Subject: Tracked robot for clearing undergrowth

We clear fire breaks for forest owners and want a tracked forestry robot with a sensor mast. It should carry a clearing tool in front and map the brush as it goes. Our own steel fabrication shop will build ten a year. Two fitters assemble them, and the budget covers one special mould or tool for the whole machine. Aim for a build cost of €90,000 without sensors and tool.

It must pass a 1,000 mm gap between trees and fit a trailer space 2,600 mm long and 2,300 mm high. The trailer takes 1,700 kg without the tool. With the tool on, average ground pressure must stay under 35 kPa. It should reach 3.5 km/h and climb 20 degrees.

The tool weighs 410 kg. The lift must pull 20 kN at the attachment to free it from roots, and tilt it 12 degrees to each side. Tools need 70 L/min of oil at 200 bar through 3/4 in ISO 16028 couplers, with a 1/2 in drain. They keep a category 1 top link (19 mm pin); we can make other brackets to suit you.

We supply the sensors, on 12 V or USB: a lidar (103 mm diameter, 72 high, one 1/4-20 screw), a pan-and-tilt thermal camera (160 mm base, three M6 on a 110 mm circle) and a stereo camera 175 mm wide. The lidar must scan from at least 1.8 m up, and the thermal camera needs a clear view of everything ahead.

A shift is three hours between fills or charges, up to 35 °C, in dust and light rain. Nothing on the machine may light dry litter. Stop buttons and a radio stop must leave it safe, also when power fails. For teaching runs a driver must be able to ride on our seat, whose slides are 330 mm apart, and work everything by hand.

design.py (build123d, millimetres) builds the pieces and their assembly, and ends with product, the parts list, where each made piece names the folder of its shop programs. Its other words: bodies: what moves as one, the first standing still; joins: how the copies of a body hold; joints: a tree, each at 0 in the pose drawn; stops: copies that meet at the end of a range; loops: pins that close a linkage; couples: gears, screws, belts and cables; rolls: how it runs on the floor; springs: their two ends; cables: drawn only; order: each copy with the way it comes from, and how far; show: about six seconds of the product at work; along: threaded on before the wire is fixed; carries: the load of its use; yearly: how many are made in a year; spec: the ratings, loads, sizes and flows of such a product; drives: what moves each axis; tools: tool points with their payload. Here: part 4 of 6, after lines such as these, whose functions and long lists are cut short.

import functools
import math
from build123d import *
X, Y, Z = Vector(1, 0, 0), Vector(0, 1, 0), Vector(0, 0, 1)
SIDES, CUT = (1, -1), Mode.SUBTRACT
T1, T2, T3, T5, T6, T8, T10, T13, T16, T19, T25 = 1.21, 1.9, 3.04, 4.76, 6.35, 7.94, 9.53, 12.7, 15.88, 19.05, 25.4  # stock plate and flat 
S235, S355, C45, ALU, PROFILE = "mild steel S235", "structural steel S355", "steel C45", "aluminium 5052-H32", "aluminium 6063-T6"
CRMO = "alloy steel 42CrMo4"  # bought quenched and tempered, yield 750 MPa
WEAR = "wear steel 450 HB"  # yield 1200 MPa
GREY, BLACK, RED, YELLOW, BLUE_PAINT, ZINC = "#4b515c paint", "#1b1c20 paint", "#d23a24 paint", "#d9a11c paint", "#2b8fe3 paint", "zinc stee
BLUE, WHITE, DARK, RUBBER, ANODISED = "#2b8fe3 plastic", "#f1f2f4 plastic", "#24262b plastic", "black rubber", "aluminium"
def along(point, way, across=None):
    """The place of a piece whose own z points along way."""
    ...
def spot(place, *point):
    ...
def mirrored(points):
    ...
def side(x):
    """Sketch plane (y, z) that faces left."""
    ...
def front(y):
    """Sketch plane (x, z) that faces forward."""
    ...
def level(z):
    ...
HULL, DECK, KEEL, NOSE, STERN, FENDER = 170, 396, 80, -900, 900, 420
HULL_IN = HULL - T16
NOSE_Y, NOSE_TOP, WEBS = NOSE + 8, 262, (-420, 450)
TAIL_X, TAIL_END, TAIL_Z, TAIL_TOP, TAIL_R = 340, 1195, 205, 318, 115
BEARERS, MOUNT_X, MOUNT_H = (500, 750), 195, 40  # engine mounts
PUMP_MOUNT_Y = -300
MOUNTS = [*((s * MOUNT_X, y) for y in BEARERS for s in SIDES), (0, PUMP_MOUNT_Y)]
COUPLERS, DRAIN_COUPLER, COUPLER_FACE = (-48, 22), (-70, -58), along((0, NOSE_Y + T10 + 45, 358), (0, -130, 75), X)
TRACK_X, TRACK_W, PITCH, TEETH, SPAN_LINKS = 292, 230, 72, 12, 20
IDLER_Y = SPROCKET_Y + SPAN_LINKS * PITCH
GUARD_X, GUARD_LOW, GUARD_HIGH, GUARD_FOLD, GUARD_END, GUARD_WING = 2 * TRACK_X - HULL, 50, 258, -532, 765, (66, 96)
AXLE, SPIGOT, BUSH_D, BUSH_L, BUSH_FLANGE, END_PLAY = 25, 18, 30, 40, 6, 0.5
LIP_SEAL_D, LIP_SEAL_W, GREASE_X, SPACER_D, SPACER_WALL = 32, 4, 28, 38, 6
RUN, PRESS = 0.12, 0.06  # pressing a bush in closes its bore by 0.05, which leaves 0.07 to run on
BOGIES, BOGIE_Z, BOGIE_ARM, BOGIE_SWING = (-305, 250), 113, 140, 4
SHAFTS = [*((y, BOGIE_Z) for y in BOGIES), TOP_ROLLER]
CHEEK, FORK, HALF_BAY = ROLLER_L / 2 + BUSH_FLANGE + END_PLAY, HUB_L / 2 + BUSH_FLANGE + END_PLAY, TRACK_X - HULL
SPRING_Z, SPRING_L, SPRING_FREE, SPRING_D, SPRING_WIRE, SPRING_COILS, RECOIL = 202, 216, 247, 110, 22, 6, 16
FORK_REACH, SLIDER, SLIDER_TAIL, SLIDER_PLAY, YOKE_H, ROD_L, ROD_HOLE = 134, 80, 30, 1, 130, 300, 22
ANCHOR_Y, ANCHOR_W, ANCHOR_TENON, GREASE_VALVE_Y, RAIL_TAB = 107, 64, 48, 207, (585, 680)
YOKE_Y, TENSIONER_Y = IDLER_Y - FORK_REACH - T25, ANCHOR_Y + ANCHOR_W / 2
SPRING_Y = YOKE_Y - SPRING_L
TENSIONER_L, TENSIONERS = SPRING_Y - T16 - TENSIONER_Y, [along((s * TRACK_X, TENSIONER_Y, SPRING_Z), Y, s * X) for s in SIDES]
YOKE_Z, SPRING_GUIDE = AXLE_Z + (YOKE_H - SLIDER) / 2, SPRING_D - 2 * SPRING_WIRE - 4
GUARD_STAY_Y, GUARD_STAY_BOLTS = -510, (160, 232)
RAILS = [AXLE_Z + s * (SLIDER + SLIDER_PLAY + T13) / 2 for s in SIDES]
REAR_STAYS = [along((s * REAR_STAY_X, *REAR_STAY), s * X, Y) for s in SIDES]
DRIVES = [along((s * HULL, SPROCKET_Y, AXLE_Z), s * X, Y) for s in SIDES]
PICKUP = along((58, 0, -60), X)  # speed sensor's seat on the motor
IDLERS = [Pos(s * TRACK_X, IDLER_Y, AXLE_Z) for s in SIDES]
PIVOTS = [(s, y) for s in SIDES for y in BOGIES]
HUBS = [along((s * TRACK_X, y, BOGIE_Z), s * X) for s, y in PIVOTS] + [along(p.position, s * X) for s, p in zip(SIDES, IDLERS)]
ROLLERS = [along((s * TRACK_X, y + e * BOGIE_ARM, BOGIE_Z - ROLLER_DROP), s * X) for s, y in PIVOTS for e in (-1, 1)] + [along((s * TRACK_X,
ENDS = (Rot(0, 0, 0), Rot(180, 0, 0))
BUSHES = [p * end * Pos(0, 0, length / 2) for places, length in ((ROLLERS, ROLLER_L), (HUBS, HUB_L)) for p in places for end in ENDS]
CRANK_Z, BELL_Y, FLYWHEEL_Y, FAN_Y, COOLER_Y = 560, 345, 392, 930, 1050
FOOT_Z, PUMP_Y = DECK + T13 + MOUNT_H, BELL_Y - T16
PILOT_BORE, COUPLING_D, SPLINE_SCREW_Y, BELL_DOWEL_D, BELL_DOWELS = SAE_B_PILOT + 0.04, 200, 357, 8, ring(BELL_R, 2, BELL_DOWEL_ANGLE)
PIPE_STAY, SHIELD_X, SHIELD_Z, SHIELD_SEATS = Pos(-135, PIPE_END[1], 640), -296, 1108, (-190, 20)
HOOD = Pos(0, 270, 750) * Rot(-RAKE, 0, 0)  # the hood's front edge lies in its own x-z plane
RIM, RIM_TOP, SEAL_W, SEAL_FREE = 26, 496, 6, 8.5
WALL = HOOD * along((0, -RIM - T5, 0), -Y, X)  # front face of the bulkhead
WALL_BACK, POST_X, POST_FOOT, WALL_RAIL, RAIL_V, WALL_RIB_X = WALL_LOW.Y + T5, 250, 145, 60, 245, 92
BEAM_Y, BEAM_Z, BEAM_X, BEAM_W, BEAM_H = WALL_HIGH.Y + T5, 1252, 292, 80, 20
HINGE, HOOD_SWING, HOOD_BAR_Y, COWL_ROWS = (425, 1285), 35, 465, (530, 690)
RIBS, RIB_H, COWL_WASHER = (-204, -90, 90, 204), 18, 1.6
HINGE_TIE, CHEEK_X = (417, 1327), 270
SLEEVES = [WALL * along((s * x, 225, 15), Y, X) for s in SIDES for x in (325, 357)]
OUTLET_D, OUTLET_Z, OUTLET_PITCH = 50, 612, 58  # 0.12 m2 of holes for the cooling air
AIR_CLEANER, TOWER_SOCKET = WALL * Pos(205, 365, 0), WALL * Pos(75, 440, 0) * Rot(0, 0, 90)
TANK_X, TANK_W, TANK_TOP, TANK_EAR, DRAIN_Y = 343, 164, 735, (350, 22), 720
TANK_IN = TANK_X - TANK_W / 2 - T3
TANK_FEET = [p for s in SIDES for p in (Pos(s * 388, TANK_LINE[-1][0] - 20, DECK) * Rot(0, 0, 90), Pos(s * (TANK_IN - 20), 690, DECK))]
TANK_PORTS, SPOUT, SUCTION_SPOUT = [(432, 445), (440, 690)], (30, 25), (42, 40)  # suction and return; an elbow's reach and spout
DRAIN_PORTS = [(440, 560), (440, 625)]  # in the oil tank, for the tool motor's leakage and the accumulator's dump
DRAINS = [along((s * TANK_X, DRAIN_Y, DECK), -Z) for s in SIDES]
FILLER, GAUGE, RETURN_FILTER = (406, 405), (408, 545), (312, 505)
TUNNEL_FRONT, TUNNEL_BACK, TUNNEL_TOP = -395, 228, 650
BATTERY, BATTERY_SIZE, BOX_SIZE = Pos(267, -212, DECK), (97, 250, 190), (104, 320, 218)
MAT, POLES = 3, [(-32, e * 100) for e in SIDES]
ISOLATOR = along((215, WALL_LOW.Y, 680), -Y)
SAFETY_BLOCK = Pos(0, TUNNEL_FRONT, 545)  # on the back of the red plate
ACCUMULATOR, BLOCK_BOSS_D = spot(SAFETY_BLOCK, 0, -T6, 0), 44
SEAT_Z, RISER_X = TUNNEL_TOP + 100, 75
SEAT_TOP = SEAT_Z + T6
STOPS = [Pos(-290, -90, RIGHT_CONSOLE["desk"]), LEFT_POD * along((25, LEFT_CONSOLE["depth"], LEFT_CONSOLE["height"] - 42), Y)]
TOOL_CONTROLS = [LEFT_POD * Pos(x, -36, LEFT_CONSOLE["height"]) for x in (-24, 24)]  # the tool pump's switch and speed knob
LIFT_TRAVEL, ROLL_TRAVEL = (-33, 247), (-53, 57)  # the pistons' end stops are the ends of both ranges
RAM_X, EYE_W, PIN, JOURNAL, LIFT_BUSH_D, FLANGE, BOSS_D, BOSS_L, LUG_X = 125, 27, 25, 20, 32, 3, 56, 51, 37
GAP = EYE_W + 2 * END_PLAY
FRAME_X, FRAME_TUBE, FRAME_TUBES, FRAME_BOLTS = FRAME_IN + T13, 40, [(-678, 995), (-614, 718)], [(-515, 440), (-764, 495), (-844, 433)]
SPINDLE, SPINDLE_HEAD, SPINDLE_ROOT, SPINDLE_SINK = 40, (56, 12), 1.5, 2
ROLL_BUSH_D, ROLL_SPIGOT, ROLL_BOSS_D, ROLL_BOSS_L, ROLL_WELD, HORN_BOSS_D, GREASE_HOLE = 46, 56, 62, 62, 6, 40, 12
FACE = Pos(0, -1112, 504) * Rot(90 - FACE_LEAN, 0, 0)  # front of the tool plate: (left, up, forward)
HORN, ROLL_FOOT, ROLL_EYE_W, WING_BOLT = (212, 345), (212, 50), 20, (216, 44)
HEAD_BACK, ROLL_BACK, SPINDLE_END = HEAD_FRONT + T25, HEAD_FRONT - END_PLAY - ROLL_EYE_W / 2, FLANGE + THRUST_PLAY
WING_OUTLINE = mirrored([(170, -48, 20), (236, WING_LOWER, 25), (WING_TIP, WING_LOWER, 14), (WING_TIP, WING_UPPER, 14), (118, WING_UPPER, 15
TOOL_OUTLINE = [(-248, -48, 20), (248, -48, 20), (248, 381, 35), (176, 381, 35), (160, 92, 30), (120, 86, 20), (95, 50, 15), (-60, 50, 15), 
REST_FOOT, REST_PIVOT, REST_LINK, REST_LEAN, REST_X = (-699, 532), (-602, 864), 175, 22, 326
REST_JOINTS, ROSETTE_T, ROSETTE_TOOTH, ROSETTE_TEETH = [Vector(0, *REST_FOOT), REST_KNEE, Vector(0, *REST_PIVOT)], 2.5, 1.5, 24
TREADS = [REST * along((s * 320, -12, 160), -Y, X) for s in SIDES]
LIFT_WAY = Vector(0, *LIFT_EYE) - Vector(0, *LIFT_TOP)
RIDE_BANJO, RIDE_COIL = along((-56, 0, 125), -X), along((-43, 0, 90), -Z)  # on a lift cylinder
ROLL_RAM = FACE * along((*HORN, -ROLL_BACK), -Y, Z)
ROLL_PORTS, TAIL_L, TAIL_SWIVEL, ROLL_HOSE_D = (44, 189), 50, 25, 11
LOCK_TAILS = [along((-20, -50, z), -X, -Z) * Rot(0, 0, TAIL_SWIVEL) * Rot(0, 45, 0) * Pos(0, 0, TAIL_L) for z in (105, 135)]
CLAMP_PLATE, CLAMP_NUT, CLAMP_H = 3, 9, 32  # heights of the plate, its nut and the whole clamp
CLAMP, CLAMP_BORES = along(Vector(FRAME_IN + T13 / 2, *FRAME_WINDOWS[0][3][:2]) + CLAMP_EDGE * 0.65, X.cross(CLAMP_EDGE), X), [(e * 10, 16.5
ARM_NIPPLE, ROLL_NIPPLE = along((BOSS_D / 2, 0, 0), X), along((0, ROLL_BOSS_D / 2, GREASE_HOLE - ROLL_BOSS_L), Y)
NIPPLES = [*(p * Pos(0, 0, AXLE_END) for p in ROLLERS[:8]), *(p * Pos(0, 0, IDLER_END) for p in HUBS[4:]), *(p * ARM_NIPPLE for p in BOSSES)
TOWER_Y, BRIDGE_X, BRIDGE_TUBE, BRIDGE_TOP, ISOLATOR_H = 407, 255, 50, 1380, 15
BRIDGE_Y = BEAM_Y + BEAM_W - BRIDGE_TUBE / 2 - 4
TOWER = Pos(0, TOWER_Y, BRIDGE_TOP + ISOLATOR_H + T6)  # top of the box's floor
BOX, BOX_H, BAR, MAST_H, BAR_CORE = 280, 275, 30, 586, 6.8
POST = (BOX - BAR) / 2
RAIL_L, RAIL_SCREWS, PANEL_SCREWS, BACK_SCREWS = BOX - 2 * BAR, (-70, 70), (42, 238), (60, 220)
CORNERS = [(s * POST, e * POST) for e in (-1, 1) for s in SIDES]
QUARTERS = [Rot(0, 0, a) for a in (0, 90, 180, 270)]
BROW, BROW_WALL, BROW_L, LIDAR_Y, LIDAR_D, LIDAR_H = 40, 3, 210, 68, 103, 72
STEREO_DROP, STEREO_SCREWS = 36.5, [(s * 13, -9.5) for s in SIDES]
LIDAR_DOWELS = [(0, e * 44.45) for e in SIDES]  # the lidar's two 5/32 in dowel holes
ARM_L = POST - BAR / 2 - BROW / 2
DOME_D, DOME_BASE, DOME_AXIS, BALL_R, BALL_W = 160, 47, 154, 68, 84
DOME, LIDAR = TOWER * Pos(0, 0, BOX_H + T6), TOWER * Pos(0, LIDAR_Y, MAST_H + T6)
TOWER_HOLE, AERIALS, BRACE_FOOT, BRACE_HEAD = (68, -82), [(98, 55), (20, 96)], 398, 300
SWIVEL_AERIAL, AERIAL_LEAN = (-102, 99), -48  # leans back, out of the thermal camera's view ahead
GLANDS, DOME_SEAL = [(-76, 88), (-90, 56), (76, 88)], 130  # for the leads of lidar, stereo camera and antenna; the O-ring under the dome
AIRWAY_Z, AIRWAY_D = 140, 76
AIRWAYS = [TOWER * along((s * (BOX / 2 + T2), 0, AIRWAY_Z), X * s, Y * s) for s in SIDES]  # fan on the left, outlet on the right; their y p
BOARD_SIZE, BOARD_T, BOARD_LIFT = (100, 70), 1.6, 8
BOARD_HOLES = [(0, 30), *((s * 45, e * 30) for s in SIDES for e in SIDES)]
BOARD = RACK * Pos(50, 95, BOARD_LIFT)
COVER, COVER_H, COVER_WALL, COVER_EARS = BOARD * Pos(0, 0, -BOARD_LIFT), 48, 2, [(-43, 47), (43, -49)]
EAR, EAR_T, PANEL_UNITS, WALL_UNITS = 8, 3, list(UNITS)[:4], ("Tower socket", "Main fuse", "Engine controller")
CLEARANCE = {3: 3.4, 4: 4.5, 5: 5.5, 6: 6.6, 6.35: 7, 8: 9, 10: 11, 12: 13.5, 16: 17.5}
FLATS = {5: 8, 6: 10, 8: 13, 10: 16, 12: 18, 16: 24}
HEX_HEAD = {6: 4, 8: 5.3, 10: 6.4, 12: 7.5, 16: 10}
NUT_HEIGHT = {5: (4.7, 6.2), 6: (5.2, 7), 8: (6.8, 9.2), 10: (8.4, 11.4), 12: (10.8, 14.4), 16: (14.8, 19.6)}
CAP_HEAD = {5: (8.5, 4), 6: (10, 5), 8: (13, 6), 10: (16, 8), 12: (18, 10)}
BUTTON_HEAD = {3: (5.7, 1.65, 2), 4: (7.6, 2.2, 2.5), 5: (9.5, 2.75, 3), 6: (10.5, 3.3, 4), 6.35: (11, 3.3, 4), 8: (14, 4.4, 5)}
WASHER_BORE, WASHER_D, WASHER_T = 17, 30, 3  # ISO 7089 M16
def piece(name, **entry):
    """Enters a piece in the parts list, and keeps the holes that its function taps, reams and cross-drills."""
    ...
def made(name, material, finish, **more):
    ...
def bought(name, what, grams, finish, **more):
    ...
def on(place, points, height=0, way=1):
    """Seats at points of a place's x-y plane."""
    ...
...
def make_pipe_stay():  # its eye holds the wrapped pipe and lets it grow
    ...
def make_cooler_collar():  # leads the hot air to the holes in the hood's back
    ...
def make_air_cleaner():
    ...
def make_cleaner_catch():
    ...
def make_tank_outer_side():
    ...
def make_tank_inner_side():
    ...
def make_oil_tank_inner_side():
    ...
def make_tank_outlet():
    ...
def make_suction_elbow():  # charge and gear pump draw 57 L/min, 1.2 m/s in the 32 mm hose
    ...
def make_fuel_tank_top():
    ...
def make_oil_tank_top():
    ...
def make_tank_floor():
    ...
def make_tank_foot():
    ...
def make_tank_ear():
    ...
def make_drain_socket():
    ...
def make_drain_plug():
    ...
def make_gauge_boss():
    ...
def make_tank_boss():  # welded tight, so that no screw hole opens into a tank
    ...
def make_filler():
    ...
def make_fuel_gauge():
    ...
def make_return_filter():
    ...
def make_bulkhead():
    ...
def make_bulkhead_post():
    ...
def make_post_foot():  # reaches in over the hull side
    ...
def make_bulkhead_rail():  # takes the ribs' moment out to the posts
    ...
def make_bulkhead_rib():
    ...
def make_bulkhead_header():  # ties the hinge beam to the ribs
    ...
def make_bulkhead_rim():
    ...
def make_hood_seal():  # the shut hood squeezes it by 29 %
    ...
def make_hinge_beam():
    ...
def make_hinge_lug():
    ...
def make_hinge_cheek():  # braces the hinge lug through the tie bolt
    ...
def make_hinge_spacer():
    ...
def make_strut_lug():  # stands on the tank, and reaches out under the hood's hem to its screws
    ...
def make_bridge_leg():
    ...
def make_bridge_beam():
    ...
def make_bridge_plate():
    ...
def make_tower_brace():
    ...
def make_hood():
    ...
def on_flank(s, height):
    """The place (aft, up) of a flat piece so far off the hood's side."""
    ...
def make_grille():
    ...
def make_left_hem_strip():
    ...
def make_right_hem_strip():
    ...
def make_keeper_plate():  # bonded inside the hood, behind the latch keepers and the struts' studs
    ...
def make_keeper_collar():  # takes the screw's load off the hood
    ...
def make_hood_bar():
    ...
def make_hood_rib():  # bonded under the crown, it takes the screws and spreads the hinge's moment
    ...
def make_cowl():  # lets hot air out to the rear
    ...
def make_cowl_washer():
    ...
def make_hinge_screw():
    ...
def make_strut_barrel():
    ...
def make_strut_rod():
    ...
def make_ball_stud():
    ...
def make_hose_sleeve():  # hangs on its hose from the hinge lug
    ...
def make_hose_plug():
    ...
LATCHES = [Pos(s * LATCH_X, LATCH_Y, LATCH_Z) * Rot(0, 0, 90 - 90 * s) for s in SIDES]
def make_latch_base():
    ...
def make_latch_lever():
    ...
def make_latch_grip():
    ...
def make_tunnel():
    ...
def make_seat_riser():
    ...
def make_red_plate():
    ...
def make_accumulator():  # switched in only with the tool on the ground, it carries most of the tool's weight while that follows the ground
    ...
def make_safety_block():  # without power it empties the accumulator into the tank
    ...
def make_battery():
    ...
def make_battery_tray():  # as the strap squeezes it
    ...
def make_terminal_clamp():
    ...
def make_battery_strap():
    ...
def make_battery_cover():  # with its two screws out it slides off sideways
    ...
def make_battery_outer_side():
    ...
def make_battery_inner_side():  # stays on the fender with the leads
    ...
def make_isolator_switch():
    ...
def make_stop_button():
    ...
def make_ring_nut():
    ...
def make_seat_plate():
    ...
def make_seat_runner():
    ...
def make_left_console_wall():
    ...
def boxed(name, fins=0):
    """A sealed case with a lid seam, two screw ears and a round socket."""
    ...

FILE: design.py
@made("Eye pin", C45, ZINC)
def make_eye_pin():
    with BuildPart() as part:
        pin(PIN - RUN, 0, GAP + 2 * T10, (34, 6))
        tapped(12, [((0, 0, 0), -Z)], 24, blind=True)
    return part.part


@made("Horn pin", CRMO, ZINC)
def make_horn_pin():
    with BuildPart() as part:
        pin(JOURNAL - RUN, 0, ROLL_BACK + ROLL_EYE_W / 2 + END_PLAY, (28, 4))
        tapped(12, [((0, 0, 0), -Z)], 24, blind=True)
    return part.part


@made("Horn boss", S355, GREY)
def make_horn_boss():  # backs the pin right up to the cylinder's eye
    with BuildPart() as part:
        sleeve(JOURNAL, HORN_BOSS_D, 0, ROLL_BACK - ROLL_EYE_W / 2 - END_PLAY)
    return part.part


# Of 12.9 kN on a wing tip the thrust pads leave the spindle 28 kN of pull and 1450 N m, 260 MPa. Its head squares it on the back of the lift head and bears
# the pull with 30 MPa; the whole moment would put 89 MPa into the 8 mm fillet weld round the head
@made("Roll spindle", CRMO, GREY)
def make_roll_spindle():
    with BuildPart() as part:
        r = (SPINDLE - RUN) / 2
        pin(2 * r, -SPINDLE_END, HEAD_BACK, SPINDLE_HEAD)
        turned([(0, HEAD_BACK - SPINDLE_ROOT), (r, HEAD_BACK - SPINDLE_ROOT), (r + SPINDLE_ROOT, HEAD_BACK), (0, HEAD_BACK)])
        tapped(16, [((0, 0, -SPINDLE_END), -Z)], 30, blind=True)
    return part.part


@made("Roll washer", S355, GREY)
def make_roll_washer():
    with BuildPart() as part:
        pad(level(0), discs(52), T10)
        pierce(level(0), discs(CLEARANCE[16]))
    return part.part


@made("Roll boss", S355, GREY)
def make_roll_boss():  # its shoulder squares it on the back of the tool plate, where it is welded
    with BuildPart() as part:
        a, b, c, end = ROLL_BUSH_D / 2, ROLL_SPIGOT / 2, ROLL_BOSS_D / 2, -ROLL_BOSS_L
        turned([(a + 0.5, end), (c - 0.5, end), (c, end + 0.5), (c, -T19 - 0.5), (c - 0.5, -T19), (b, -T19), (b, -0.5), (b - 0.5, 0), (a + 0.5, 0), (a, -0.5), (a, end + 0.5)])
        tapped(10, on(ROLL_NIPPLE, [(0, 0)]), 10, pitch=1)
    return part.part


@made("Tool plate", WEAR, GREY)
def make_tool_plate():
    with BuildPart() as part:
        pad(level(-T19), outline(TOOL_OUTLINE), T19)
        pierce(level(0), discs(13, (-150, 96), (205, 92)) + discs(ROLL_SPIGOT + 0.3) + discs(HORN_BOSS_D + 0.3, HORN))
        clear(wing_bolts, at=FACE)
    return part.part


# Both wings are the ends of one bar, on two bolts 432 apart. The lift's peak, 24 kN, puts 12 kN on each; on one tip alone it would put 36 kN on a bolt that
# shears at 75, but the roll gives way at half of that. 12.9 kN square to a tip bend the bar with 620 MPa
@made("Wing bar", WEAR, GREY)
def make_wing_bar():
    with BuildPart() as part:
        hole = ROLL_BOSS_D + 2 * ROLL_WELD + 2
        pad(level(-T19), [outline(WING_OUTLINE), *discs(hole + 2 * T19)], T19)
        pierce(level(0), discs(hole))
        tap(wing_bolts, T19, FACE * Pos(0, 0, -T19))
    return part.part


def ram_barrel(bore, rod, length, stroke, eye, eye_w):
    """A welded cylinder along z, its eye at the origin along x."""
    turned([(0, eye), (bore / 2 + 4, eye, 5), (bore / 2 + 4, length, 2), (rod / 2 + 0.05, length), (rod / 2 + 0.05, length - 25), (bore / 2, length - 25), (bore / 2, length - 47 - stroke), (0, length - 47 - stroke)])
    pad(side(0), [*discs(2 * eye - 2), oblong(-0.7 * eye, 0.7 * eye, 0, eye + 2)], eye_w / 2, both=True)
    pierce(side(0), discs(eye + 0.1))


def ram_rod(bore, rod, length, eye, eye_w):
    """Its rod and piston, the eye at the origin."""
    turned([(0, 0), (rod / 2 - 3, 0), (rod / 2 - 3, -eye - 2), (rod / 2, -eye - 5), (rod / 2, 22 - length), (bore / 2 - 0.05, 22 - length), (bore / 2 - 0.05, -length), (0, -length)])
    pad(side(0), discs(2 * eye - 2), eye_w / 2, both=True)
    pierce(side(0), discs(eye + 0.1))


LIFT_CYLINDER = "double-acting hydraulic cylinder 50/25 x 280, 200 bar, bushed eyes, with load-holding valve, and a normally closed 12 V seat valve and hose-burst valve in its ride port"
ROLL_CYLINDER = "double-acting hydraulic cylinder 40/20 x 110, 200 bar, with valve pad and bushed eyes"


@bought("Lift barrel", LIFT_CYLINDER, 4600, GREY)
def make_lift_barrel():
    with BuildPart() as part:
        ram_barrel(50, 25, 425, LIFT_TRAVEL[1] - LIFT_TRAVEL[0], PIN, EYE_W)
        block(-56, -26, -20, 20, 90, 160, 3)  # load-holding valve
        pad(RIDE_COIL, discs(26), 40)
        pad(RIDE_BANJO, discs(18), 20)
        sleeve(56, 64, 399, 423, 1)  # gland nut
        boss((-35, 0, 160), Z, 10, 225)
        block(-42, -26, -10, 10, 375, 397, 2)
    return part.part


@bought("Lift rod", LIFT_CYLINDER, 2100, "chrome")
def make_lift_rod():
    with BuildPart() as part:
        ram_rod(50, 25, LIFT_WAY.length - 131, PIN, EYE_W)
    return part.part


@bought("Roll barrel", ROLL_CYLINDER, 1900, GREY)
def make_roll_barrel():
    with BuildPart() as part:
        ram_barrel(40, 20, 200, ROLL_TRAVEL[1] - ROLL_TRAVEL[0], JOURNAL, ROLL_EYE_W)
        block(-10, 10, -33, -21, 75, 165)
        pad(front(-21), discs(18, *((0, z) for z in ROLL_PORTS)), 12)
        tap(lock_screws, 9, ROLL_RAM)
    return part.part


# Its reliefs open at 9 to 12 kN on a wing tip, and spill through the valve bank, whose lift and roll spools are open to the tank at rest
@bought("Lock valve", "double counterbalance valve G1/4, both reliefs set to 190 bar, with banjo pipes and 45 degree hose tails", 700, "aluminium")
def make_lock_valve():
    with BuildPart() as part:
        block(-20, 20, -66, -33, 70, 170, 3)
        clear(lock_screws, at=ROLL_RAM)
        for z, way, port in zip((70, 170), (-Z, Z), ROLL_PORTS):
            pad(along((0, -50, z), way), hexagon(22), 8)
            boss((0, -50, z), way, 12, abs(port - z))
            boss((0, -33, port), -Y, 18, 26)
            pad(along((0, -59, port), -Y), hexagon(19), 6)
        for place in LOCK_TAILS:
            pad(place, discs(15), -TAIL_L - 8)
            pad(place * Pos(0, 0, 12 - TAIL_L), hexagon(17), 10)
    return part.part


HOSE_CLAMP = "twin hose clamp DIN 3015-3 for 11 mm hoses, with weld plate and cover plate"

@bought("Clamp plate", HOSE_CLAMP, 30, GREY, material=S235)
def make_clamp_plate():
    with BuildPart() as part:
        pad(level(0), centred(30, 37, 2), CLAMP_PLATE)
        pad(level(0), discs(12), CLAMP_NUT)
        tap(clamp_bolt, CLAMP_NUT, CLAMP)
    return part.part


@bought("Hose clamp", HOSE_CLAMP, 45, DARK)
def make_hose_clamp():  # the fixed end of the roll hoses' loop
    with BuildPart() as part:
        pad(level(CLAMP_PLATE), centred(30, 36, 3), CLAMP_H - CLAMP_PLATE)
        pad(level(0), discs(12.2), CLAMP_NUT, CUT)
        clear(clamp_bolt, at=CLAMP)
        pierce(side(0), discs(ROLL_HOSE_D, *CLAMP_BORES))
    return part.part


@bought("Roll rod", ROLL_CYLINDER, 800, "chrome")
def make_roll_rod():
    with BuildPart() as part:
        ram_rod(40, 20, 199, JOURNAL, ROLL_EYE_W)
    return part.part


# Foot rests. Each bolt draws two toothed rosettes into mesh: a foot's 1000 N give 430 N m, and 65 MPa on the teeth
@bought("Rosette", "weld-on toothed locking disc 46 x 17, 24 teeth", 34, GREY, material=S355)
def make_rosette():  # square teeth
    with BuildPart() as part:
        pad(level(0), discs(46), ROSETTE_T + ROSETTE_TOOTH)
        pad(level(ROSETTE_T), [*discs(22), *(Rot(0, 0, 360 * (k + 0.25) / ROSETTE_TEETH) * outline(mirrored([(0.7, 10), (1.7, 25)])) for k in range(ROSETTE_TEETH))], ROSETTE_TOOTH, CUT)
        pierce(level(0), discs(17))
    return part.part


@made("Outrigger", S355, GREY)
def make_outrigger():
    with BuildPart() as part:
        box_tube(50, 50, 5, 0, REST_X - T19 - FRAME_X)
    return part.part


@made("Outrigger end", S355, GREY)
def make_outrigger_end():
    with BuildPart() as part:
        pad(level(0), centred(56, 56, 12), T19)
        tapped(16, [((0, 0, T19), Z)], T19)
    return part.part


@made("Rest link", S355, GREY)
def make_rest_link():
    with BuildPart() as part:
        pad(level(-T13 / 2), [oblong(0, REST_LINK, -17, 17), *discs(50, (0, 0), (REST_LINK, 0))], T13)
        pierce(level(0), discs(CLEARANCE[16], (0, 0), (REST_LINK, 0)))
    return part.part


@made("Tread arm", S355, GREY)
def make_tread_arm():
    with BuildPart() as part:
        pad(side(0), outline([(24, -24, 22), (24, 24, 20), (-12 - T5, 36), (-12 - T5, 215), (-30, 215, 6), (-46, 40, 40), (-24, -24, 20)]), T10 / 2, both=True)
        pierce(side(0), discs(CLEARANCE[16]))
    return part.part


@made("Tread", S235, GREY)
def make_tread():
    with BuildPart() as part:
        pad(level(0), centred(130, 240, 6), T5)
        clear(lamp_screws, at=TREADS[1])
    return part.part


LAMP = "amber LED warning lamp 12 V 3 W on an angle foot"
LAMP_AXIS = along((-26, 122, -14), Y)


@bought("Lamp foot", LAMP, 160, DARK)
def make_lamp_foot():
    with BuildPart() as part:
        block(-58, 58, 98, 122, -14, 0, 3)
        turned([(0, 0), (17, 0), (17, 24), (22, 28), (22, 44), (0, 44)], [LAMP_AXIS])
        block(5, 50, 122, 146, -26, -2, 3)
        tap(lamp_screws, 9, TREADS[1])
    return part.part


@bought("Lamp lens", LAMP, 30, "#ff9416 plastic")
def make_lamp_lens():
    with BuildPart() as part:
        turned([(0, 0), (24, 0), (23, 17, 9), (0, 20)])
    return part.part


# Sensor tower
BAR_SECTION = [tuple(spot(q, u, v, 0))[:2] for q in QUARTERS for u, v in [(-14, -15), *mirrored([(-4, -15), (-4, -13), (-7.5, -13), (-7.5, -11.5), (-4, -8.5)]), (14, -15)]]


def slotted_bar(z0, z1):
    pad(level(z0), outline(BAR_SECTION), z1 - z0)
    pad(level(z0), discs(BAR_CORE), z1 - z0, CUT)


def post(height):
    slotted_bar(0, height)
    tapped(8, [((0, 0, 0), -Z), ((0, 0, height), Z)], 21)
    tapped(5, [((BAR / 2, 0, z), X) for z in PANEL_SCREWS], BAR)
    tapped(5, [((0, BAR / 2, z), Y) for z in BACK_SCREWS], BAR)


@made("Box post", PROFILE, ANODISED)
def make_box_post():
    with BuildPart() as part:
        post(BOX_H)
    return part.part


@made("Mast post", PROFILE, ANODISED)
def make_mast_post():
    with BuildPart() as part:
        post(MAST_H)
    return part.part


@made("Box rail", PROFILE, ANODISED)
def make_box_rail():
    with BuildPart() as part:
        slotted_bar(-RAIL_L / 2, RAIL_L / 2)
        tapped(5, [((BAR / 2, 0, z), X) for z in RAIL_SCREWS], BAR)
    return part.part


@made("Mast arm", PROFILE, ANODISED)
def make_mast_arm():
    with BuildPart() as part:
        slotted_bar(0, ARM_L)
        tapped(5, [((BAR / 2, 0, z), X) for z in (20, ARM_L - 20)], BAR)
    return part.part


@made("Box floor", ALU, BLACK)
def make_box_floor():
    with BuildPart() as part:
        pad(level(-T6), centred(BOX, BOX, 2), T6)
        pierce(level(0), discs(CLEARANCE[8], *CORNERS))
        grommet_holes("Tower grommet", 1, at=TOWER)
        clear(floor_screws, at=TOWER)
        for screws in (unit_screws["Computer"], unit_screws["Converter"], rack_screws, bracket_screws):
            tap(screws, T6, TOWER)
    return part.part


@made("Box lid", ALU, BLACK)
def make_box_lid():
    with BuildPart() as part:
        notch = POST - BAR / 2 - 0.5
        pad(level(-T6), outline(mirrored([(BOX / 2, -BOX / 2, 2), (BOX / 2, notch), (notch, notch), (notch, BOX / 2)])), T6)
        pierce(level(0), discs(40))  # the camera's leads
        tapped(20, on(HERE, GLANDS[:1]), T6, pitch=1.5)
        tapped(12, on(HERE, GLANDS[1:]), T6, pitch=1.5)
        clear(lid_screws, post_screws, dome_screws, at=DOME)
        tap(unit_screws["Satellite receiver"], T6, DOME)
        tapped(6, on(HERE, [*AERIALS, SWIVEL_AERIAL]), T6)
    return part.part


@made("Side panel", ALU, BLACK)
def make_side_panel():  # the left one carries the fan, the right one the outlet
    with BuildPart() as part:
        pad(side(0), oblong(-BOX / 2, BOX / 2, -T6, BOX_H + T3, 2), T2)
        pierce(side(0), discs(AIRWAY_D, (0, AIRWAY_Z)))
        clear(side_screws, airway_screws, at=TOWER * Pos(BOX / 2, 0, 0))
    return part.part


@made("Back panel", ALU, BLACK)
def make_back_panel():  # a second one closes the front
    with BuildPart() as part:
        pad(front(BOX / 2 + T2), oblong(-BOX / 2, BOX / 2, -T6, BOX_H + T3, 2), T2)
        clear(back_screws, at=TOWER)
    return part.part


def airway():
    """A filter under a rain hood that opens downward."""
    with BuildPart() as part:
        pad(side(0), outline([(-50, 0), (50, 0), (50, 32, 6), (-50, 55)]), 50, both=True)
        pierce(side(0), outline([(-55, 20), (44, 20), (44, 29), (-55, 52)]), 47)
        tap(airway_screws, at=AIRWAYS[0], which=first(4))
    return part.part


@bought("Box fan", "filter fan 100 x 100 with rain hood, 12 V 3 W, 30 m3/h with outlet filter", 350, DARK)
def make_box_fan():  # blows inward, so that leaks let no dust in
    return airway()


@bought("Box outlet", "outlet filter 100 x 100 with rain hood", 180, DARK)
def make_box_outlet():
    return airway()


@made("Mounting plate", ALU, ANODISED)
def make_mounting_plate():
    with BuildPart() as part:
        y = POST - BAR / 2
        pad(side(0), folded([(y - 35, 0), (y, 0), (y, 245)], T6, 8), 105, both=True)
        clear(rack_screws, at=TOWER)
        for name in ("Ethernet switch", "Lidar interface"):
            tap(unit_screws[name], T6, TOWER)
        tapped(3, on(TOWER.inverse() * BOARD, BOARD_HOLES, -BOARD_LIFT), T6)
        tap(cover_screws, T6, TOWER)
    return part.part


@made("Inertial bracket", ALU, BLACK)
def make_inertial_bracket():
    with BuildPart() as part:
        pad(front(-72), folded([(14 - T6, 216), (14 - T6, 0), (43, 0)], T6, 8), 30, both=True)
        clear(bracket_screws, at=TOWER)
        tap(unit_screws["Inertial unit"], T6, TOWER)
    return part.part


@made("Power board", "FR4", "#1d6b36 plastic")
def make_power_board():  # fuses the tower's five loads
    with BuildPart() as part:
        pad(level(0), centred(*BOARD_SIZE), BOARD_T)
        pierce(level(0), discs(3.2, *BOARD_HOLES))
    return part.part


@made("Board cover", "resin", "clear")
def make_board_cover():  # guards the power board while the front panel is off, and shows its lamp; the leads leave downward
    with BuildPart() as part:
        u, v = BOARD_SIZE[0] / 2 + 1, BOARD_SIZE[1] / 2 + 3
        block(-u - COVER_WALL, u + COVER_WALL, -v - 4, v + COVER_WALL, 0, COVER_H, 1.5)
        fillet(part.edges().group_by(Axis.Z)[-1], 1)
        block(-u, u, -v - 5, v, 0, COVER_H - COVER_WALL, mode=CUT)
        pad(level(0), [Pos(*p) * centred(20, 18, 1) for p in COVER_EARS], EAR_T)
        clear(cover_screws, at=COVER)
    return part.part


def gland(bore, thread, flats):
    with BuildPart() as part:
        r = flats / 2
        pad(level(0), hexagon(flats), 5)
        turned([(0, 5), (r - 2.5, 5), (r - 2.5, 8), (r, 8), (r, 24, r / 3), (0, 24)])
        stud((0, 0, 0), -Z, thread, 9, 1.5)
        pierce(level(0), discs(bore))
    return part.part


@bought("Lidar gland", "split cable gland M20x1.5, IP67, insert for 8 mm", 12, DARK)
def make_lidar_gland():
    return gland(8, 20, 24)


@bought("Lead gland", "split cable gland M12x1.5, IP67, insert for 4 mm", 5, DARK)
def make_lead_gland():
    return gland(4, 12, 15)


@piece("Camera seal", bought=f"ORING {DOME_SEAL}x3", material="rubber EPDM", finish=RUBBER)
def make_camera_seal():
    with BuildPart() as part:
        Torus(DOME_SEAL / 2 + 1.5, 1.5)
    return part.part


@bought("Board pillar", "hexagon spacer M3 x 8, male and female", 2, "brass")
def make_board_pillar():
    with BuildPart() as part:
        pad(level(0), hexagon(5.5), BOARD_LIFT)
        stud((0, 0, 0), -Z, 3, 5)
        tapped(3, [((0, 0, BOARD_LIFT), Z)], 6)
    return part.part


@bought("Tower isolator", "bonded vibration isolator 30 x 15, two M8 studs", 45, "#d8c23a plastic")
def make_tower_isolator():
    with BuildPart() as part:
        pad(level(0), discs(30), ISOLATOR_H)
        stud((0, 0, 0), -Z, 8, 18)
        stud((0, 0, ISOLATOR_H), Z, 8, 20)
    return part.part


@bought("Computer", "fanless computer with solid-state drive, 12 V 60 W", 3200, DARK)
def make_computer():
    return boxed("Computer", fins=9)


@bought("Converter", "isolated DC converter 9-18 V to 12 V, 200 W", 480, "aluminium")
def make_converter():
    return boxed("Converter")


@bought("Ethernet switch", "five-port Ethernet switch 12 V 3 W", 220, DARK)
def make_ethernet_switch():
    return boxed("Ethernet switch")


@bought("Lidar interface", "lidar interface box 12 V", 150, DARK)
def make_lidar_interface():
    return boxed("Lidar interface")


@bought("Inertial unit", "inertial measurement unit, USB 5 V 1 W", 160, "#f07818 plastic")
def make_inertial_unit():
    return boxed("Inertial unit")


@bought("Satellite receiver", "GNSS receiver, USB 5 V 1 W", 80, "#c8322c plastic")
def make_satellite_receiver():
    return boxed("Satellite receiver")


@bought("Swivel aerial", "mobile network rod aerial with friction swivel and M6 foot", 40, DARK)
def make_swivel_aerial():
    with BuildPart() as part:
        turned([(0, 0), (10, 0), (10, 36, 8), (0, 36)])
        turned([(0, 0), (5, 0), (5, 28), (7, 34), (6, 215, 4), (0, 215)], [Pos(0, 0, 26) * Rot(AERIAL_LEAN, 0, 0)])
        stud((0, 0, 0), -Z, 6, 8)
    return part.part


@bought("Aerial", "2.4 GHz rod aerial with M6 foot", 25, "#b9bcc2 plastic")
def make_aerial():
    with BuildPart() as part:
        turned([(0, 0), (6.5, 0), (6.5, 30), (5, 34), (4, 160, 3), (0, 160)])
        stud((0, 0, 0), -Z, 6, 8)
    return part.part


@made("Top plate", ALU, ANODISED)
def make_top_plate():
    with BuildPart() as part:
        pad(level(0), outline(mirrored([(BROW_L / 2, -BROW / 2, 2), (BROW_L / 2, BROW / 2 + 4, 2), (BOX / 2, BROW / 2 + 4, 2), (BOX / 2, BOX / 2, 2)])), T6)
        pierce(level(0), discs(CLEARANCE[6.35], (0, LIDAR_Y)) + discs(4, *((x, LIDAR_Y + y) for x, y in LIDAR_DOWELS)))
        grommet_holes("Tower grommet", 2, at=TOWER * Pos(0, 0, MAST_H))
        clear(brow_screws, top_screws, mast_screws, at=TOWER * Pos(0, 0, MAST_H))
    return part.part


BROW_AT = TOWER * along((0, 0, MAST_H - BROW / 2), X, Y)


@made("Brow tube", PROFILE, ANODISED)
def make_brow_tube():
    with BuildPart() as part:
        box_tube(BROW, BROW, BROW_WALL, -BROW_L / 2, BROW_L / 2)
        clear(brow_screws, stereo_screws, at=BROW_AT)
    return part.part


@made("Nut strip", S235, ZINC)
def make_nut_strip():  # gives the brow tube's screws their thread
    with BuildPart() as part:
        pad(level(0), centred(170, BROW - 4 * BROW_WALL, 2), T5)
        tapped(5, on(HERE, [*STEREO_SCREWS, *((u, 0) for u in RAIL_SCREWS)], T5), T5)
    return part.part


@made("Brow cap", "PA12", WHITE)
def make_brow_cap():
    with BuildPart() as part:
        pad(level(0), centred(BROW, BROW, 3), (BOX - BROW_L) / 2)
        pad(level(-14), centred(BROW - 2 * BROW_WALL - 0.4, BROW - 2 * BROW_WALL - 0.4, 3.5), 14)
        chamfer(part.edges().group_by(Axis.Z)[0] + part.edges().group_by(Axis.Z)[-1], 1)
        pad(level(-14), centred(BROW - 12, BROW - 12, 2), 45, CUT)
    return part.part


STEREO = TOWER * Pos(0, 0, MAST_H - BROW)


@made("Stereo bracket", "PA12", WHITE)
def make_stereo_bracket():
    with BuildPart() as part:
        pad(side(0), outline([(-19, 0), (-19, -STEREO_DROP, 2), (34, -STEREO_DROP, 3), (34, -20), (30.2, -20), (30.2, -30), (-3.2, -30), (-3.2, 0)]), 22, both=True)
        clear(stereo_screws, at=STEREO)
        pierce(level(-STEREO_DROP), discs(CLEARANCE[6.35], (0, 17)), 8)
    return part.part


@bought("Stereo camera", "stereo colour camera 175 x 30 x 33, USB 5 V 2 W", 160, DARK)
def make_stereo_camera():
    with BuildPart() as part:
        pad(front(0), centred(175, 30, 14), 33)
        pierce(front(-33), discs(18, (-60, 0), (60, 0)), 2)
        tapped(6.35, [((0, -13, -15), -Z)], 10)  # 1/4-20 UNC
    return part.part


THERMAL = "pan and tilt thermal camera 320 x 240 with servo motors, 12 V 18 W"


@bought("Camera base", THERMAL, 1100, "#a9adb8 plastic")
def make_camera_base():
    with BuildPart() as part:
        groove = [(DOME_SEAL / 2 + r, z) for r, z in ((-0.5, 0), (-0.5, 2.3), (3.5, 2.3), (3.5, 0))]
        turned([(0, 0), *groove, (DOME_D / 2, 0), (DOME_D / 2 - 1, DOME_BASE, 2), (20, DOME_BASE), (20, 30), (26, 30), (26, 22), (0, 22)])
        tap(dome_screws, at=DOME)
    return part.part


@bought("Camera yoke", THERMAL, 900, WHITE)
def make_camera_yoke():
    with BuildPart() as part:
        low = DOME_BASE + 0.3
        turned([(0, 22.2), (25.8, 22.2), (25.8, 29.8), (19.95, 29.8), (19.95, low), (DOME_D / 2 - 1, low), (DOME_D / 2 - 2, low + 10, 3), (75, low + 14, 4), (BALL_R + 1, DOME_AXIS + BALL_R + 2, BALL_R), (0, DOME_AXIS + BALL_R + 2)])
        pierce(side(0), outline([(-90, DOME_AXIS - 62), (-20, DOME_AXIS - BALL_R - 2, 30), (BALL_R + 1, DOME_AXIS - BALL_R - 2, BALL_R), (BALL_R + 1, 260), (-90, 260)]), BALL_W / 2 + 0.3)
        pierce(side(0), discs(20.1, (0, DOME_AXIS)), BALL_W / 2 + 13)
    return part.part


@bought("Camera ball", THERMAL, 700, WHITE)
def make_camera_ball():
    with BuildPart() as part:
        Sphere(BALL_R, rotation=(0, 90, 0))
        Box(BALL_W, 200, 200, mode=Mode.INTERSECT)
        pad(side(0), discs(20), BALL_W / 2 + 12, both=True)
        pad(WINDOW, discs(34), 12, CUT)
    return part.part


WINDOW = Rot(135, 0, 0) * Pos(0, 0, BALL_R - 7)


@bought("Camera window", THERMAL, 10, DARK)
def make_camera_window():
    with BuildPart() as part:
        pad(level(0), discs(34), 4)
    return part.part


SCANNER = "16-beam lidar 103 x 72 with spindle motor, 12 V 8 W"


@bought("Lidar base", SCANNER, 300, "aluminium")
def make_lidar_base():
    with BuildPart() as part:
        turned([(0, 0), (LIDAR_D / 2, 0, 1), (LIDAR_D / 2, 18), (6, 18), (6, 52), (9, 52), (9, 55), (0, 55)])
        tapped(6.35, [((0, 0, 0), -Z)], 7.2)  # 1/4-20 UNC
        pad(level(0), discs(4.1, *LIDAR_DOWELS), 5.5, CUT)
    return part.part


@bought("Lidar dowel", "spring pin 5/32 x 7/16 in", 1, "steel", material="spring steel")
def make_lidar_dowel():
    with BuildPart() as part:
        sleeve(2.4, 4.06, -T6, 4.75, 0.3)
    return part.part


@bought("Lidar window", SCANNER, 60, "#141c18 plastic")
def make_lidar_window():
    return spacer(LIDAR_D - 2, 2, 38)


@bought("Lidar cap", SCANNER, 120, "#dfe2e8 paint")
def make_lidar_cap():
    with BuildPart() as part:
        turned([(0, 56), (LIDAR_D / 2, 56), (LIDAR_D / 2, LIDAR_H, 4), (0, LIDAR_H)])
    return part.part


@bought("Lidar rotor", SCANNER, 350, DARK)
def make_lidar_rotor():  # lens frame and laser boards
    with BuildPart() as part:
        pad(level(18.2), discs(88), 5)
        block(-32, 32, -28, 20, 23.2, 51.8, 4)
        pad(front(-28), discs(24, (-15, 38), (15, 38)), 6)
        pierce(level(0), discs(12.1), 60)
    return part.part


@bought("Sensor screw", "button head socket screw 1/4-20 UNC x 1/2", 4, "stainless steel")
def make_sensor_screw():
    thread(6.35, (0, 0, 0), (0, 0, -12.7), True)
    return make_button_screw(6.35, 12.7)


@bought("Patch antenna", "self-adhesive GNSS patch antenna", 60, DARK)
def make_patch_antenna():
    with BuildPart() as part:
        pad(level(0), centred(42, 48, 8), 14)
        fillet(part.edges().group_by(Axis.Z)[-1], 5)
    return part.part


# Standard fasteners
def shank(d, length):
    turned([(0, -length), (d / 2 - min(0.6, 0.12 * d), -length), (d / 2, min(0.6, 0.12 * d) - length), (d / 2, 0), (0, 0)])


@functools.cache
def make_bolt(d, length):
    with BuildPart() as part:
        pad(level(0), hexagon(FLATS[d]), HEX_HEAD[d])
        shank(d, length)
    return part.part


@functools.cache
def make_cap_screw(d, length):
    with BuildPart() as part:
        across, key = CAP_HEAD[d]
        turned([(0, 0), (across / 2, 0), (across / 2, 0.9 * d), (across / 2 - 0.1 * d, d), (0, d)])
        shank(d, length)
        pad(level(0.45 * d), hexagon(key), d, CUT)
    return part.part


@functools.cache
def make_button_screw(d, length):
    with BuildPart() as part:
        across, high, key = BUTTON_HEAD[d]
        turned([(0, 0), (across / 2, 0), (across / 2, 0.15 * high), (0.45 * across, 0.4 * high), (0.22 * across, high), (0, high)])
        shank(d, length)
        pad(level(0.4 * high), hexagon(key), high, CUT)
    return part.part


@functools.cache
def make_set_screw(d, length):
    with BuildPart() as part:
        shank(d, length)
        pad(level(-d / 2), hexagon(d / 2), d, CUT)
    return part.part


@piece("Washer M16", bought="ISO7089 M16")
def make_washer_m16():
    return spacer(WASHER_D, (WASHER_D - WASHER_BORE) / 2, WASHER_T)


@functools.cache
def make_lock_nut(d):
    with BuildPart() as part:
        body, high = NUT_HEIGHT[d]
        pad(level(0), hexagon(FLATS[d]), body)
        turned([(0, body), (0.47 * FLATS[d], body), (0.4 * FLATS[d], high), (0, high)])
        pierce(level(0), discs(d))
    return part.part


if __name__ == "__main__":
    assembly = Compound(children=[
        *[Pos(x, 0, 0) * make_hull_side() for x in (HULL_IN, -HULL)],  # Hull side
        HERE * make_belly(),  # Belly-1
        *[Pos(0, y, 0) * make_hull_web() for y in WEBS],  # Hull web
        *[Pos(0, y, DECK) * make_engine_bearer() for y in BEARERS],  # Engine bearer
        Pos(0, PUMP_MOUNT_Y, DECK) * make_pump_bearer(),  # Pump bearer-1
        Pos(0, STERN + T13, 0) * make_tail_wall(),  # Tail wall-1
        Pos(0, 0, TAIL_Z - T19) * make_tail_floor(),  # Tail floor-1
        Pos(0, 0, TAIL_Z) * make_tail_skirt(),  # Tail skirt-1
        *[Pos(s * 200, COOLER_Y, 0) * make_cooler_stand() for s in SIDES],  # Cooler stand
        HERE * make_left_fender(),  # Left fender-1
        HERE * make_right_fender(),  # Right fender-1
        *[Pos(x, 0, 0) * make_fender_lip() for x in (FENDER - T5, -FENDER)],  # Fender lip
        Pos(STAY_X - T8, STAY_FOOT[0], DECK) * make_stay_lug(),  # Stay lug-1
        HERE * make_coupler_plate(),  # Coupler plate-1
        COUPLER_FACE * Pos(COUPLERS[0], 0, 0) * make_pressure_coupler(),  # Pressure coupler-1
        COUPLER_FACE * Pos(COUPLERS[1], 0, 0) * make_return_coupler(),  # Return coupler-1
        COUPLER_FACE * Pos(*DRAIN_COUPLER, 0) * make_drain_coupler(),  # Drain coupler-1
        *[COUPLER_FACE * Pos(x, 0, -T6) * ENDS[1] * make_coupler_nut() for x in COUPLERS],  # Coupler nut
        COUPLER_FACE * Pos(*DRAIN_COUPLER, -T6) * ENDS[1] * make_bulkhead_nut(),  # Bulkhead nut-1
        *[Pos(s * TRACK_X, 0, 0) * make_track() for s in SIDES],  # Track
        *[p * make_drive_case() for p in DRIVES],  # Drive case
        *[p * make_drive_rotor() for p in DRIVES],  # Drive rotor
        *[p * make_drive_hub() for p in DRIVES],  # Drive hub
        *[p * Pos(0, 0, 172) * make_drive_cap() for p in DRIVES],  # Drive cap
        *[p * Pos(0, 0, SPROCKET_SEAT) * make_sprocket() for p in DRIVES],  # Sprocket
        *[p * PICKUP * make_speed_sensor() for p in DRIVES],  # Speed sensor
        *[p * make_roller() for p in ROLLERS],  # Roller
        *[p * make_hub() for p in HUBS],  # Hub
        *[p * make_bush() for p in BUSHES],  # Bush
        *[p * Pos(0, 0, BUSH_FLANGE - LIP_SEAL_W) * make_oil_seal() for p in BUSHES],  # Oil seal
        *[Pos(s * (TRACK_X - CHEEK - T10 / 2), y, BOGIE_Z) * make_inner_cheek() for s, y in PIVOTS],  # Inner cheek
        *[Pos(s * (TRACK_X + CHEEK + T10 / 2), y, BOGIE_Z) * make_outer_cheek() for s, y in PIVOTS],  # Outer cheek
        *[p * make_roller_axle() for p in ROLLERS[:8]],  # Roller axle
        *[along(p, w, Z) * make_cross_shaft() for p, w in flanks(TRACK_X, SHAFTS)],  # Cross shaft
        *[along(p, w) * make_grease_bolt() for p, w in GREASE_BOLTS],  # Grease bolt
        *[p * make_grease_nipple() for p in NIPPLES],  # Grease nipple
        *[p * end * Pos(0, 0, FORK) * make_bogie_spacer() for p in HUBS[:4] for end in ENDS],  # Bogie spacer
        *[p * end * Pos(0, 0, CHEEK) * make_roller_spacer() for p in ROLLERS[8:] for end in ENDS],  # Roller spacer
        *[p * make_idler() for p in HUBS[4:]],  # Idler
        *[along((s * TRACK_X, YOKE_Y + T25 / 2, YOKE_Z), X, Y) * make_idler_yoke() for s in SIDES],  # Idler yoke
        *[p * along((e * (FORK + T25 / 2), 0, 0), Y, X) * make_idler_slider() for p in IDLERS for e in SIDES],  # Idler slider
        *[p * make_idler_axle() for p in HUBS[4:]],  # Idler axle
        *[Pos(s * x, 0, z) * Rot(0, 90 - 90 * s * e, 0) * make_guide_rail() for x, e, heights in ((HULL, 1, RAILS), (GUARD_X, -1, RAILS[:1])) for s in SIDES for z in heights],  # Guide rail
        *[Pos(s * GUARD_X, 0, RAILS[1]) * Rot(0, 90 + 90 * s, 0) * make_guide_gusset() for s in SIDES],  # Guide gusset
        *[p * make_rear_stay() for p in REAR_STAYS],  # Rear stay
        *[Pos(s * TRACK_X, ANCHOR_Y, SPRING_Z) * Rot(0, 0, 90 - 90 * s) * make_spring_anchor() for s in SIDES],  # Spring anchor
        *[Pos(s * (GUARD_X + T6), ANCHOR_Y, SPRING_Z) * Rot(0, 0, 90 - 90 * s) * make_anchor_cap() for s in SIDES],  # Anchor cap
        *[p * make_tensioner_barrel() for p in TENSIONERS],  # Tensioner barrel
        *[p * make_tensioner_ram() for p in TENSIONERS],  # Tensioner ram
        *[Pos(s * TRACK_X, GUARD_STAY_Y, 0) * Rot(0, 0, 90 - 90 * s) * make_guard_stay() for s in SIDES],  # Guard stay
        *[along((s * TRACK_X, SPRING_Y, SPRING_Z), Y) * make_recoil_spring() for s in SIDES],  # Recoil spring
        *[p * Pos(0, 0, TENSIONER_L) * make_spring_seat() for p in TENSIONERS],  # Spring seat
        *[along((s * TRACK_X, SPRING_Y, SPRING_Z), Y) * make_spring_guide() for s in SIDES],  # Spring guide
        *[along((s * TRACK_X, IDLER_Y - FORK_REACH, SPRING_Z), Y) * make_tension_rod() for s in SIDES],  # Tension rod
        Pos(GUARD_X, 0, 0) * make_left_side_plate(),  # Left side plate-1
        Pos(-GUARD_X, 0, 0) * make_right_side_plate(),  # Right side plate-1
        *[along(p - w * T5, w) * make_end_washer() for p, w in GREASE_BOLTS + [q for f in (lift_bolts, eye_bolts, horn_bolt, axle_bolts, shaft_bolts) for q in f.seats]],  # End washer
        *[Pos(*p, DECK + T13) * make_engine_mount() for p in MOUNTS],  # Engine mount
        HERE * make_engine(),  # Engine-1
        HERE * make_crankshaft(),  # Crankshaft-1
        HERE * make_coupling(),  # Coupling-1
        CRANK * Pos(0, 0, -BELL_Y) * make_pump_plate(),  # Pump plate-1
        *[CRANK * Pos(*p, -BELL_Y - 14) * make_bell_dowel() for p in BELL_DOWELS],  # Bell dowel
        CRANK * Pos(0, 0, -PUMP_Y) * make_pump_stack(),  # Pump stack-1
        CRANK * Pos(0, 0, -PUMP_Y) * make_pump_shaft(),  # Pump shaft-1
        along((0, FAN_Y, CRANK_Z), Y, X) * make_fan(),  # Fan-1
        Pos(0, COOLER_Y, TAIL_TOP) * make_cooler(),  # Cooler-1
        HERE * make_silencer(),  # Silencer-1
        HERE * make_tail_pipe(),  # Tail pipe-1
        HERE * make_pipe_lagging(),  # Pipe lagging-1

        PIPE_STAY * make_pipe_stay(),  # Pipe stay-1
        HERE * make_heat_shield(),  # Heat shield-1
        along((0, COOLER_Y + 40, OUTLET_Z), Y, X) * make_cooler_collar(),  # Cooler collar-1
        AIR_CLEANER * make_air_cleaner(),  # Air cleaner-1
        AIR_CLEANER * Rot(0, 0, 20) * Pos(0, 89, 48) * make_cleaner_catch(),  # Cleaner catch-1
        *[Pos(s * (TANK_X + TANK_W / 2 + T3 / 2), 0, 0) * make_tank_outer_side() for s in SIDES],  # Tank outer side
        Pos(TANK_IN + T3 / 2, 0, 0) * make_tank_inner_side(),  # Tank inner side-1
        Pos(-TANK_IN - T3 / 2, 0, 0) * make_oil_tank_inner_side(),  # Oil tank inner side-1
        *[along((s * TANK_IN, *p), X * -s, -Y) * make_tank_outlet() for s, ports in zip(SIDES, (TANK_PORTS, TANK_PORTS[1:] + DRAIN_PORTS)) for p in ports],  # Tank outlet
        along((-TANK_IN, *TANK_PORTS[0]), X, -Y) * make_suction_elbow(),  # Suction elbow-1
        Pos(TANK_X, 0, 0) * make_fuel_tank_top(),  # Fuel tank top-1
        Pos(-TANK_X, 0, 0) * make_oil_tank_top(),  # Oil tank top-1
        *[Pos(s * TANK_X, 0, 0) * make_tank_floor() for s in SIDES],  # Tank floor
        *[p * make_tank_foot() for p in TANK_FEET],  # Tank foot
        *[Pos(s * TANK_EAR[0], 0, 0) * make_tank_ear() for s in SIDES],  # Tank ear
        *[p * make_drain_socket() for p in DRAINS],  # Drain socket
        *[p * Pos(0, 0, 12) * make_drain_plug() for p in DRAINS],  # Drain plug
        Pos(*GAUGE, TANK_TOP - T3) * make_gauge_boss(),  # Gauge boss-1
        *[along(p - w * f.grip, w) * make_tank_boss() for f in (tank_screws, filter_screws, lug_screws) for p, w in f.seats],  # Tank boss
        Pos(*FILLER, TANK_TOP) * make_filler(),  # Filler-1
        Pos(*GAUGE, TANK_TOP) * make_fuel_gauge(),  # Fuel gauge-1
        Pos(-RETURN_FILTER[0], RETURN_FILTER[1], TANK_TOP) * make_return_filter(),  # Return filter-1
        HERE * make_bulkhead(),  # Bulkhead-1
        *[Pos(s * (POST_X - T8 / 2), 0, 0) * make_bulkhead_post() for s in SIDES],  # Bulkhead post
        *[Pos(0, WALL_BACK + POST_FOOT / 2, DECK) * Rot(0, 0, 90 - 90 * s) * make_post_foot() for s in SIDES],  # Post foot
        WALL * along((0, RAIL_V, -T5 - WALL_RAIL / 2), X, Y) * make_bulkhead_rail(),  # Bulkhead rail-1
        *[Pos(s * WALL_RIB_X, 0, 0) * make_bulkhead_rib() for s in SIDES],  # Bulkhead rib
        WALL * Pos(0, 0, -T5) * make_bulkhead_header(),  # Bulkhead header-1
        WALL * Pos(0, 0, SEAL_W - RIM - T5) * make_bulkhead_rim(),  # Bulkhead rim-1
        WALL * Pos(0, 0, -RIM - T5) * make_hood_seal(),  # Hood seal-1
        along((0, BEAM_Y + BEAM_W / 2, BEAM_Z + BEAM_H / 2), X, Y) * make_hinge_beam(),  # Hinge beam-1
        *[Pos(s * (BEAM_X + T13 / 2), *HINGE) * make_hinge_lug() for s in SIDES],  # Hinge lug
        *[Pos(s * (CHEEK_X - T10 / 2), 0, 0) * make_hinge_cheek() for s in SIDES],  # Hinge cheek
        *[along(p, w) * make_hinge_spacer() for p, w in flanks(CHEEK_X, [HINGE_TIE])],  # Hinge spacer
        *[p * make_strut_lug() for p in STRUT_LUGS],  # Strut lug
        *[Pos(s * (BRIDGE_X - BRIDGE_TUBE / 2), BRIDGE_Y, BEAM_Z + BEAM_H) * make_bridge_leg() for s in SIDES],  # Bridge leg
        along((0, BRIDGE_Y, BRIDGE_TOP - T6 - 15), X, Y) * make_bridge_beam(),  # Bridge beam-1
        Pos(0, TOWER_Y, BRIDGE_TOP - T6) * make_bridge_plate(),  # Bridge plate-1
        HERE * make_tower_brace(),  # Tower brace-1
        HOOD * make_hood(),  # Hood-1
        *[on_flank(s, GRILLE_DEPTH) * make_grille() for s in SIDES],  # Grille
        on_flank(1, BOND + T3 / 2) * make_left_hem_strip(),  # Left hem strip-1
        on_flank(-1, BOND + T3 / 2) * make_right_hem_strip(),  # Right hem strip-1
        *[along(p - w * (keepers.grip + t), w) * make_keeper_plate() for seats, t in ((keepers.seats, 0), (STRUT_SEATS, T1)) for p, w in seats],  # Keeper plate
        *[along(p, -w) * make_keeper_collar() for p, w in keepers.seats + STRUT_SEATS],  # Keeper collar
        HOOD_BAR * make_hood_bar(),  # Hood bar-1
        *[Pos(x, 0, 0) * make_hood_rib() for x in RIBS],  # Hood rib
        HERE * make_cowl(),  # Cowl-1
        *[along(p, -w) * make_cowl_washer() for p, w in cowl_screws.seats],  # Cowl washer
        *[along(p, w) * make_hinge_screw() for p, w in flanks(BEAM_X + T13, [HINGE])],  # Hinge screw
        *[p * make_strut_barrel() for p in STRUTS],  # Strut barrel
        *[p * Rot(0, 0, 180) * make_strut_rod() for p in STRUTS],  # Strut rod
        *[p * make_ball_stud() for p in STRUT_HEADS + STRUT_FEET],  # Ball stud
        *[p * make_hose_sleeve() for p in SLEEVES],  # Hose sleeve
        *[p * make_hose_plug() for p in SLEEVES],  # Hose plug
        *[p * make_latch_base() for p in LATCHES],  # Latch base
        *[p * make_latch_lever() for p in LATCHES],  # Latch lever
        *[p * make_latch_grip() for p in LATCHES],  # Latch grip
        HERE * make_tunnel(),  # Tunnel-1
        *[along((s * RISER_X, 0, TUNNEL_TOP + 50), -Y, X) * make_seat_riser() for s in SIDES],  # Seat riser
        HERE * make_red_plate(),  # Red plate-1
        along(ACCUMULATOR, -Y) * make_accumulator(),  # Accumulator-1
        SAFETY_BLOCK * make_safety_block(),  # Safety block-1
        BATTERY * Pos(0, 0, MAT) * make_battery(),  # Battery-1
        BATTERY * make_battery_tray(),  # Battery tray-1
        *[BATTERY * Pos(*p, BATTERY_SIZE[2] + MAT) * make_terminal_clamp() for p in POLES],  # Terminal clamp
        BATTERY * make_battery_strap(),  # Battery strap-1
        BATTERY * make_battery_cover(),  # Battery cover-1
        BATTERY * Pos(BOX_SIZE[0] / 2, 0, 0) * make_battery_outer_side(),  # Battery outer side-1
        BATTERY * Pos(-BOX_SIZE[0] / 2 - T2, 0, 0) * make_battery_inner_side(),  # Battery inner side-1
        ISOLATOR * make_isolator_switch(),  # Isolator switch-1
        *[p * make_stop_button() for p in STOPS],  # Stop button
        *[p * Pos(0, 0, -t) * ENDS[1] * make_ring_nut() for p, t in zip([*STOPS, ISOLATOR, *TOOL_CONTROLS], (T3, T3, T5, T3, T3))],  # Ring nut
        Pos(0, 0, SEAT_Z) * make_seat_plate(),  # Seat plate-1
        *[Pos(s * 165, 0, SEAT_TOP) * make_seat_runner() for s in SIDES],  # Seat runner
        HERE * make_left_console_wall(),  # Left console wall-1
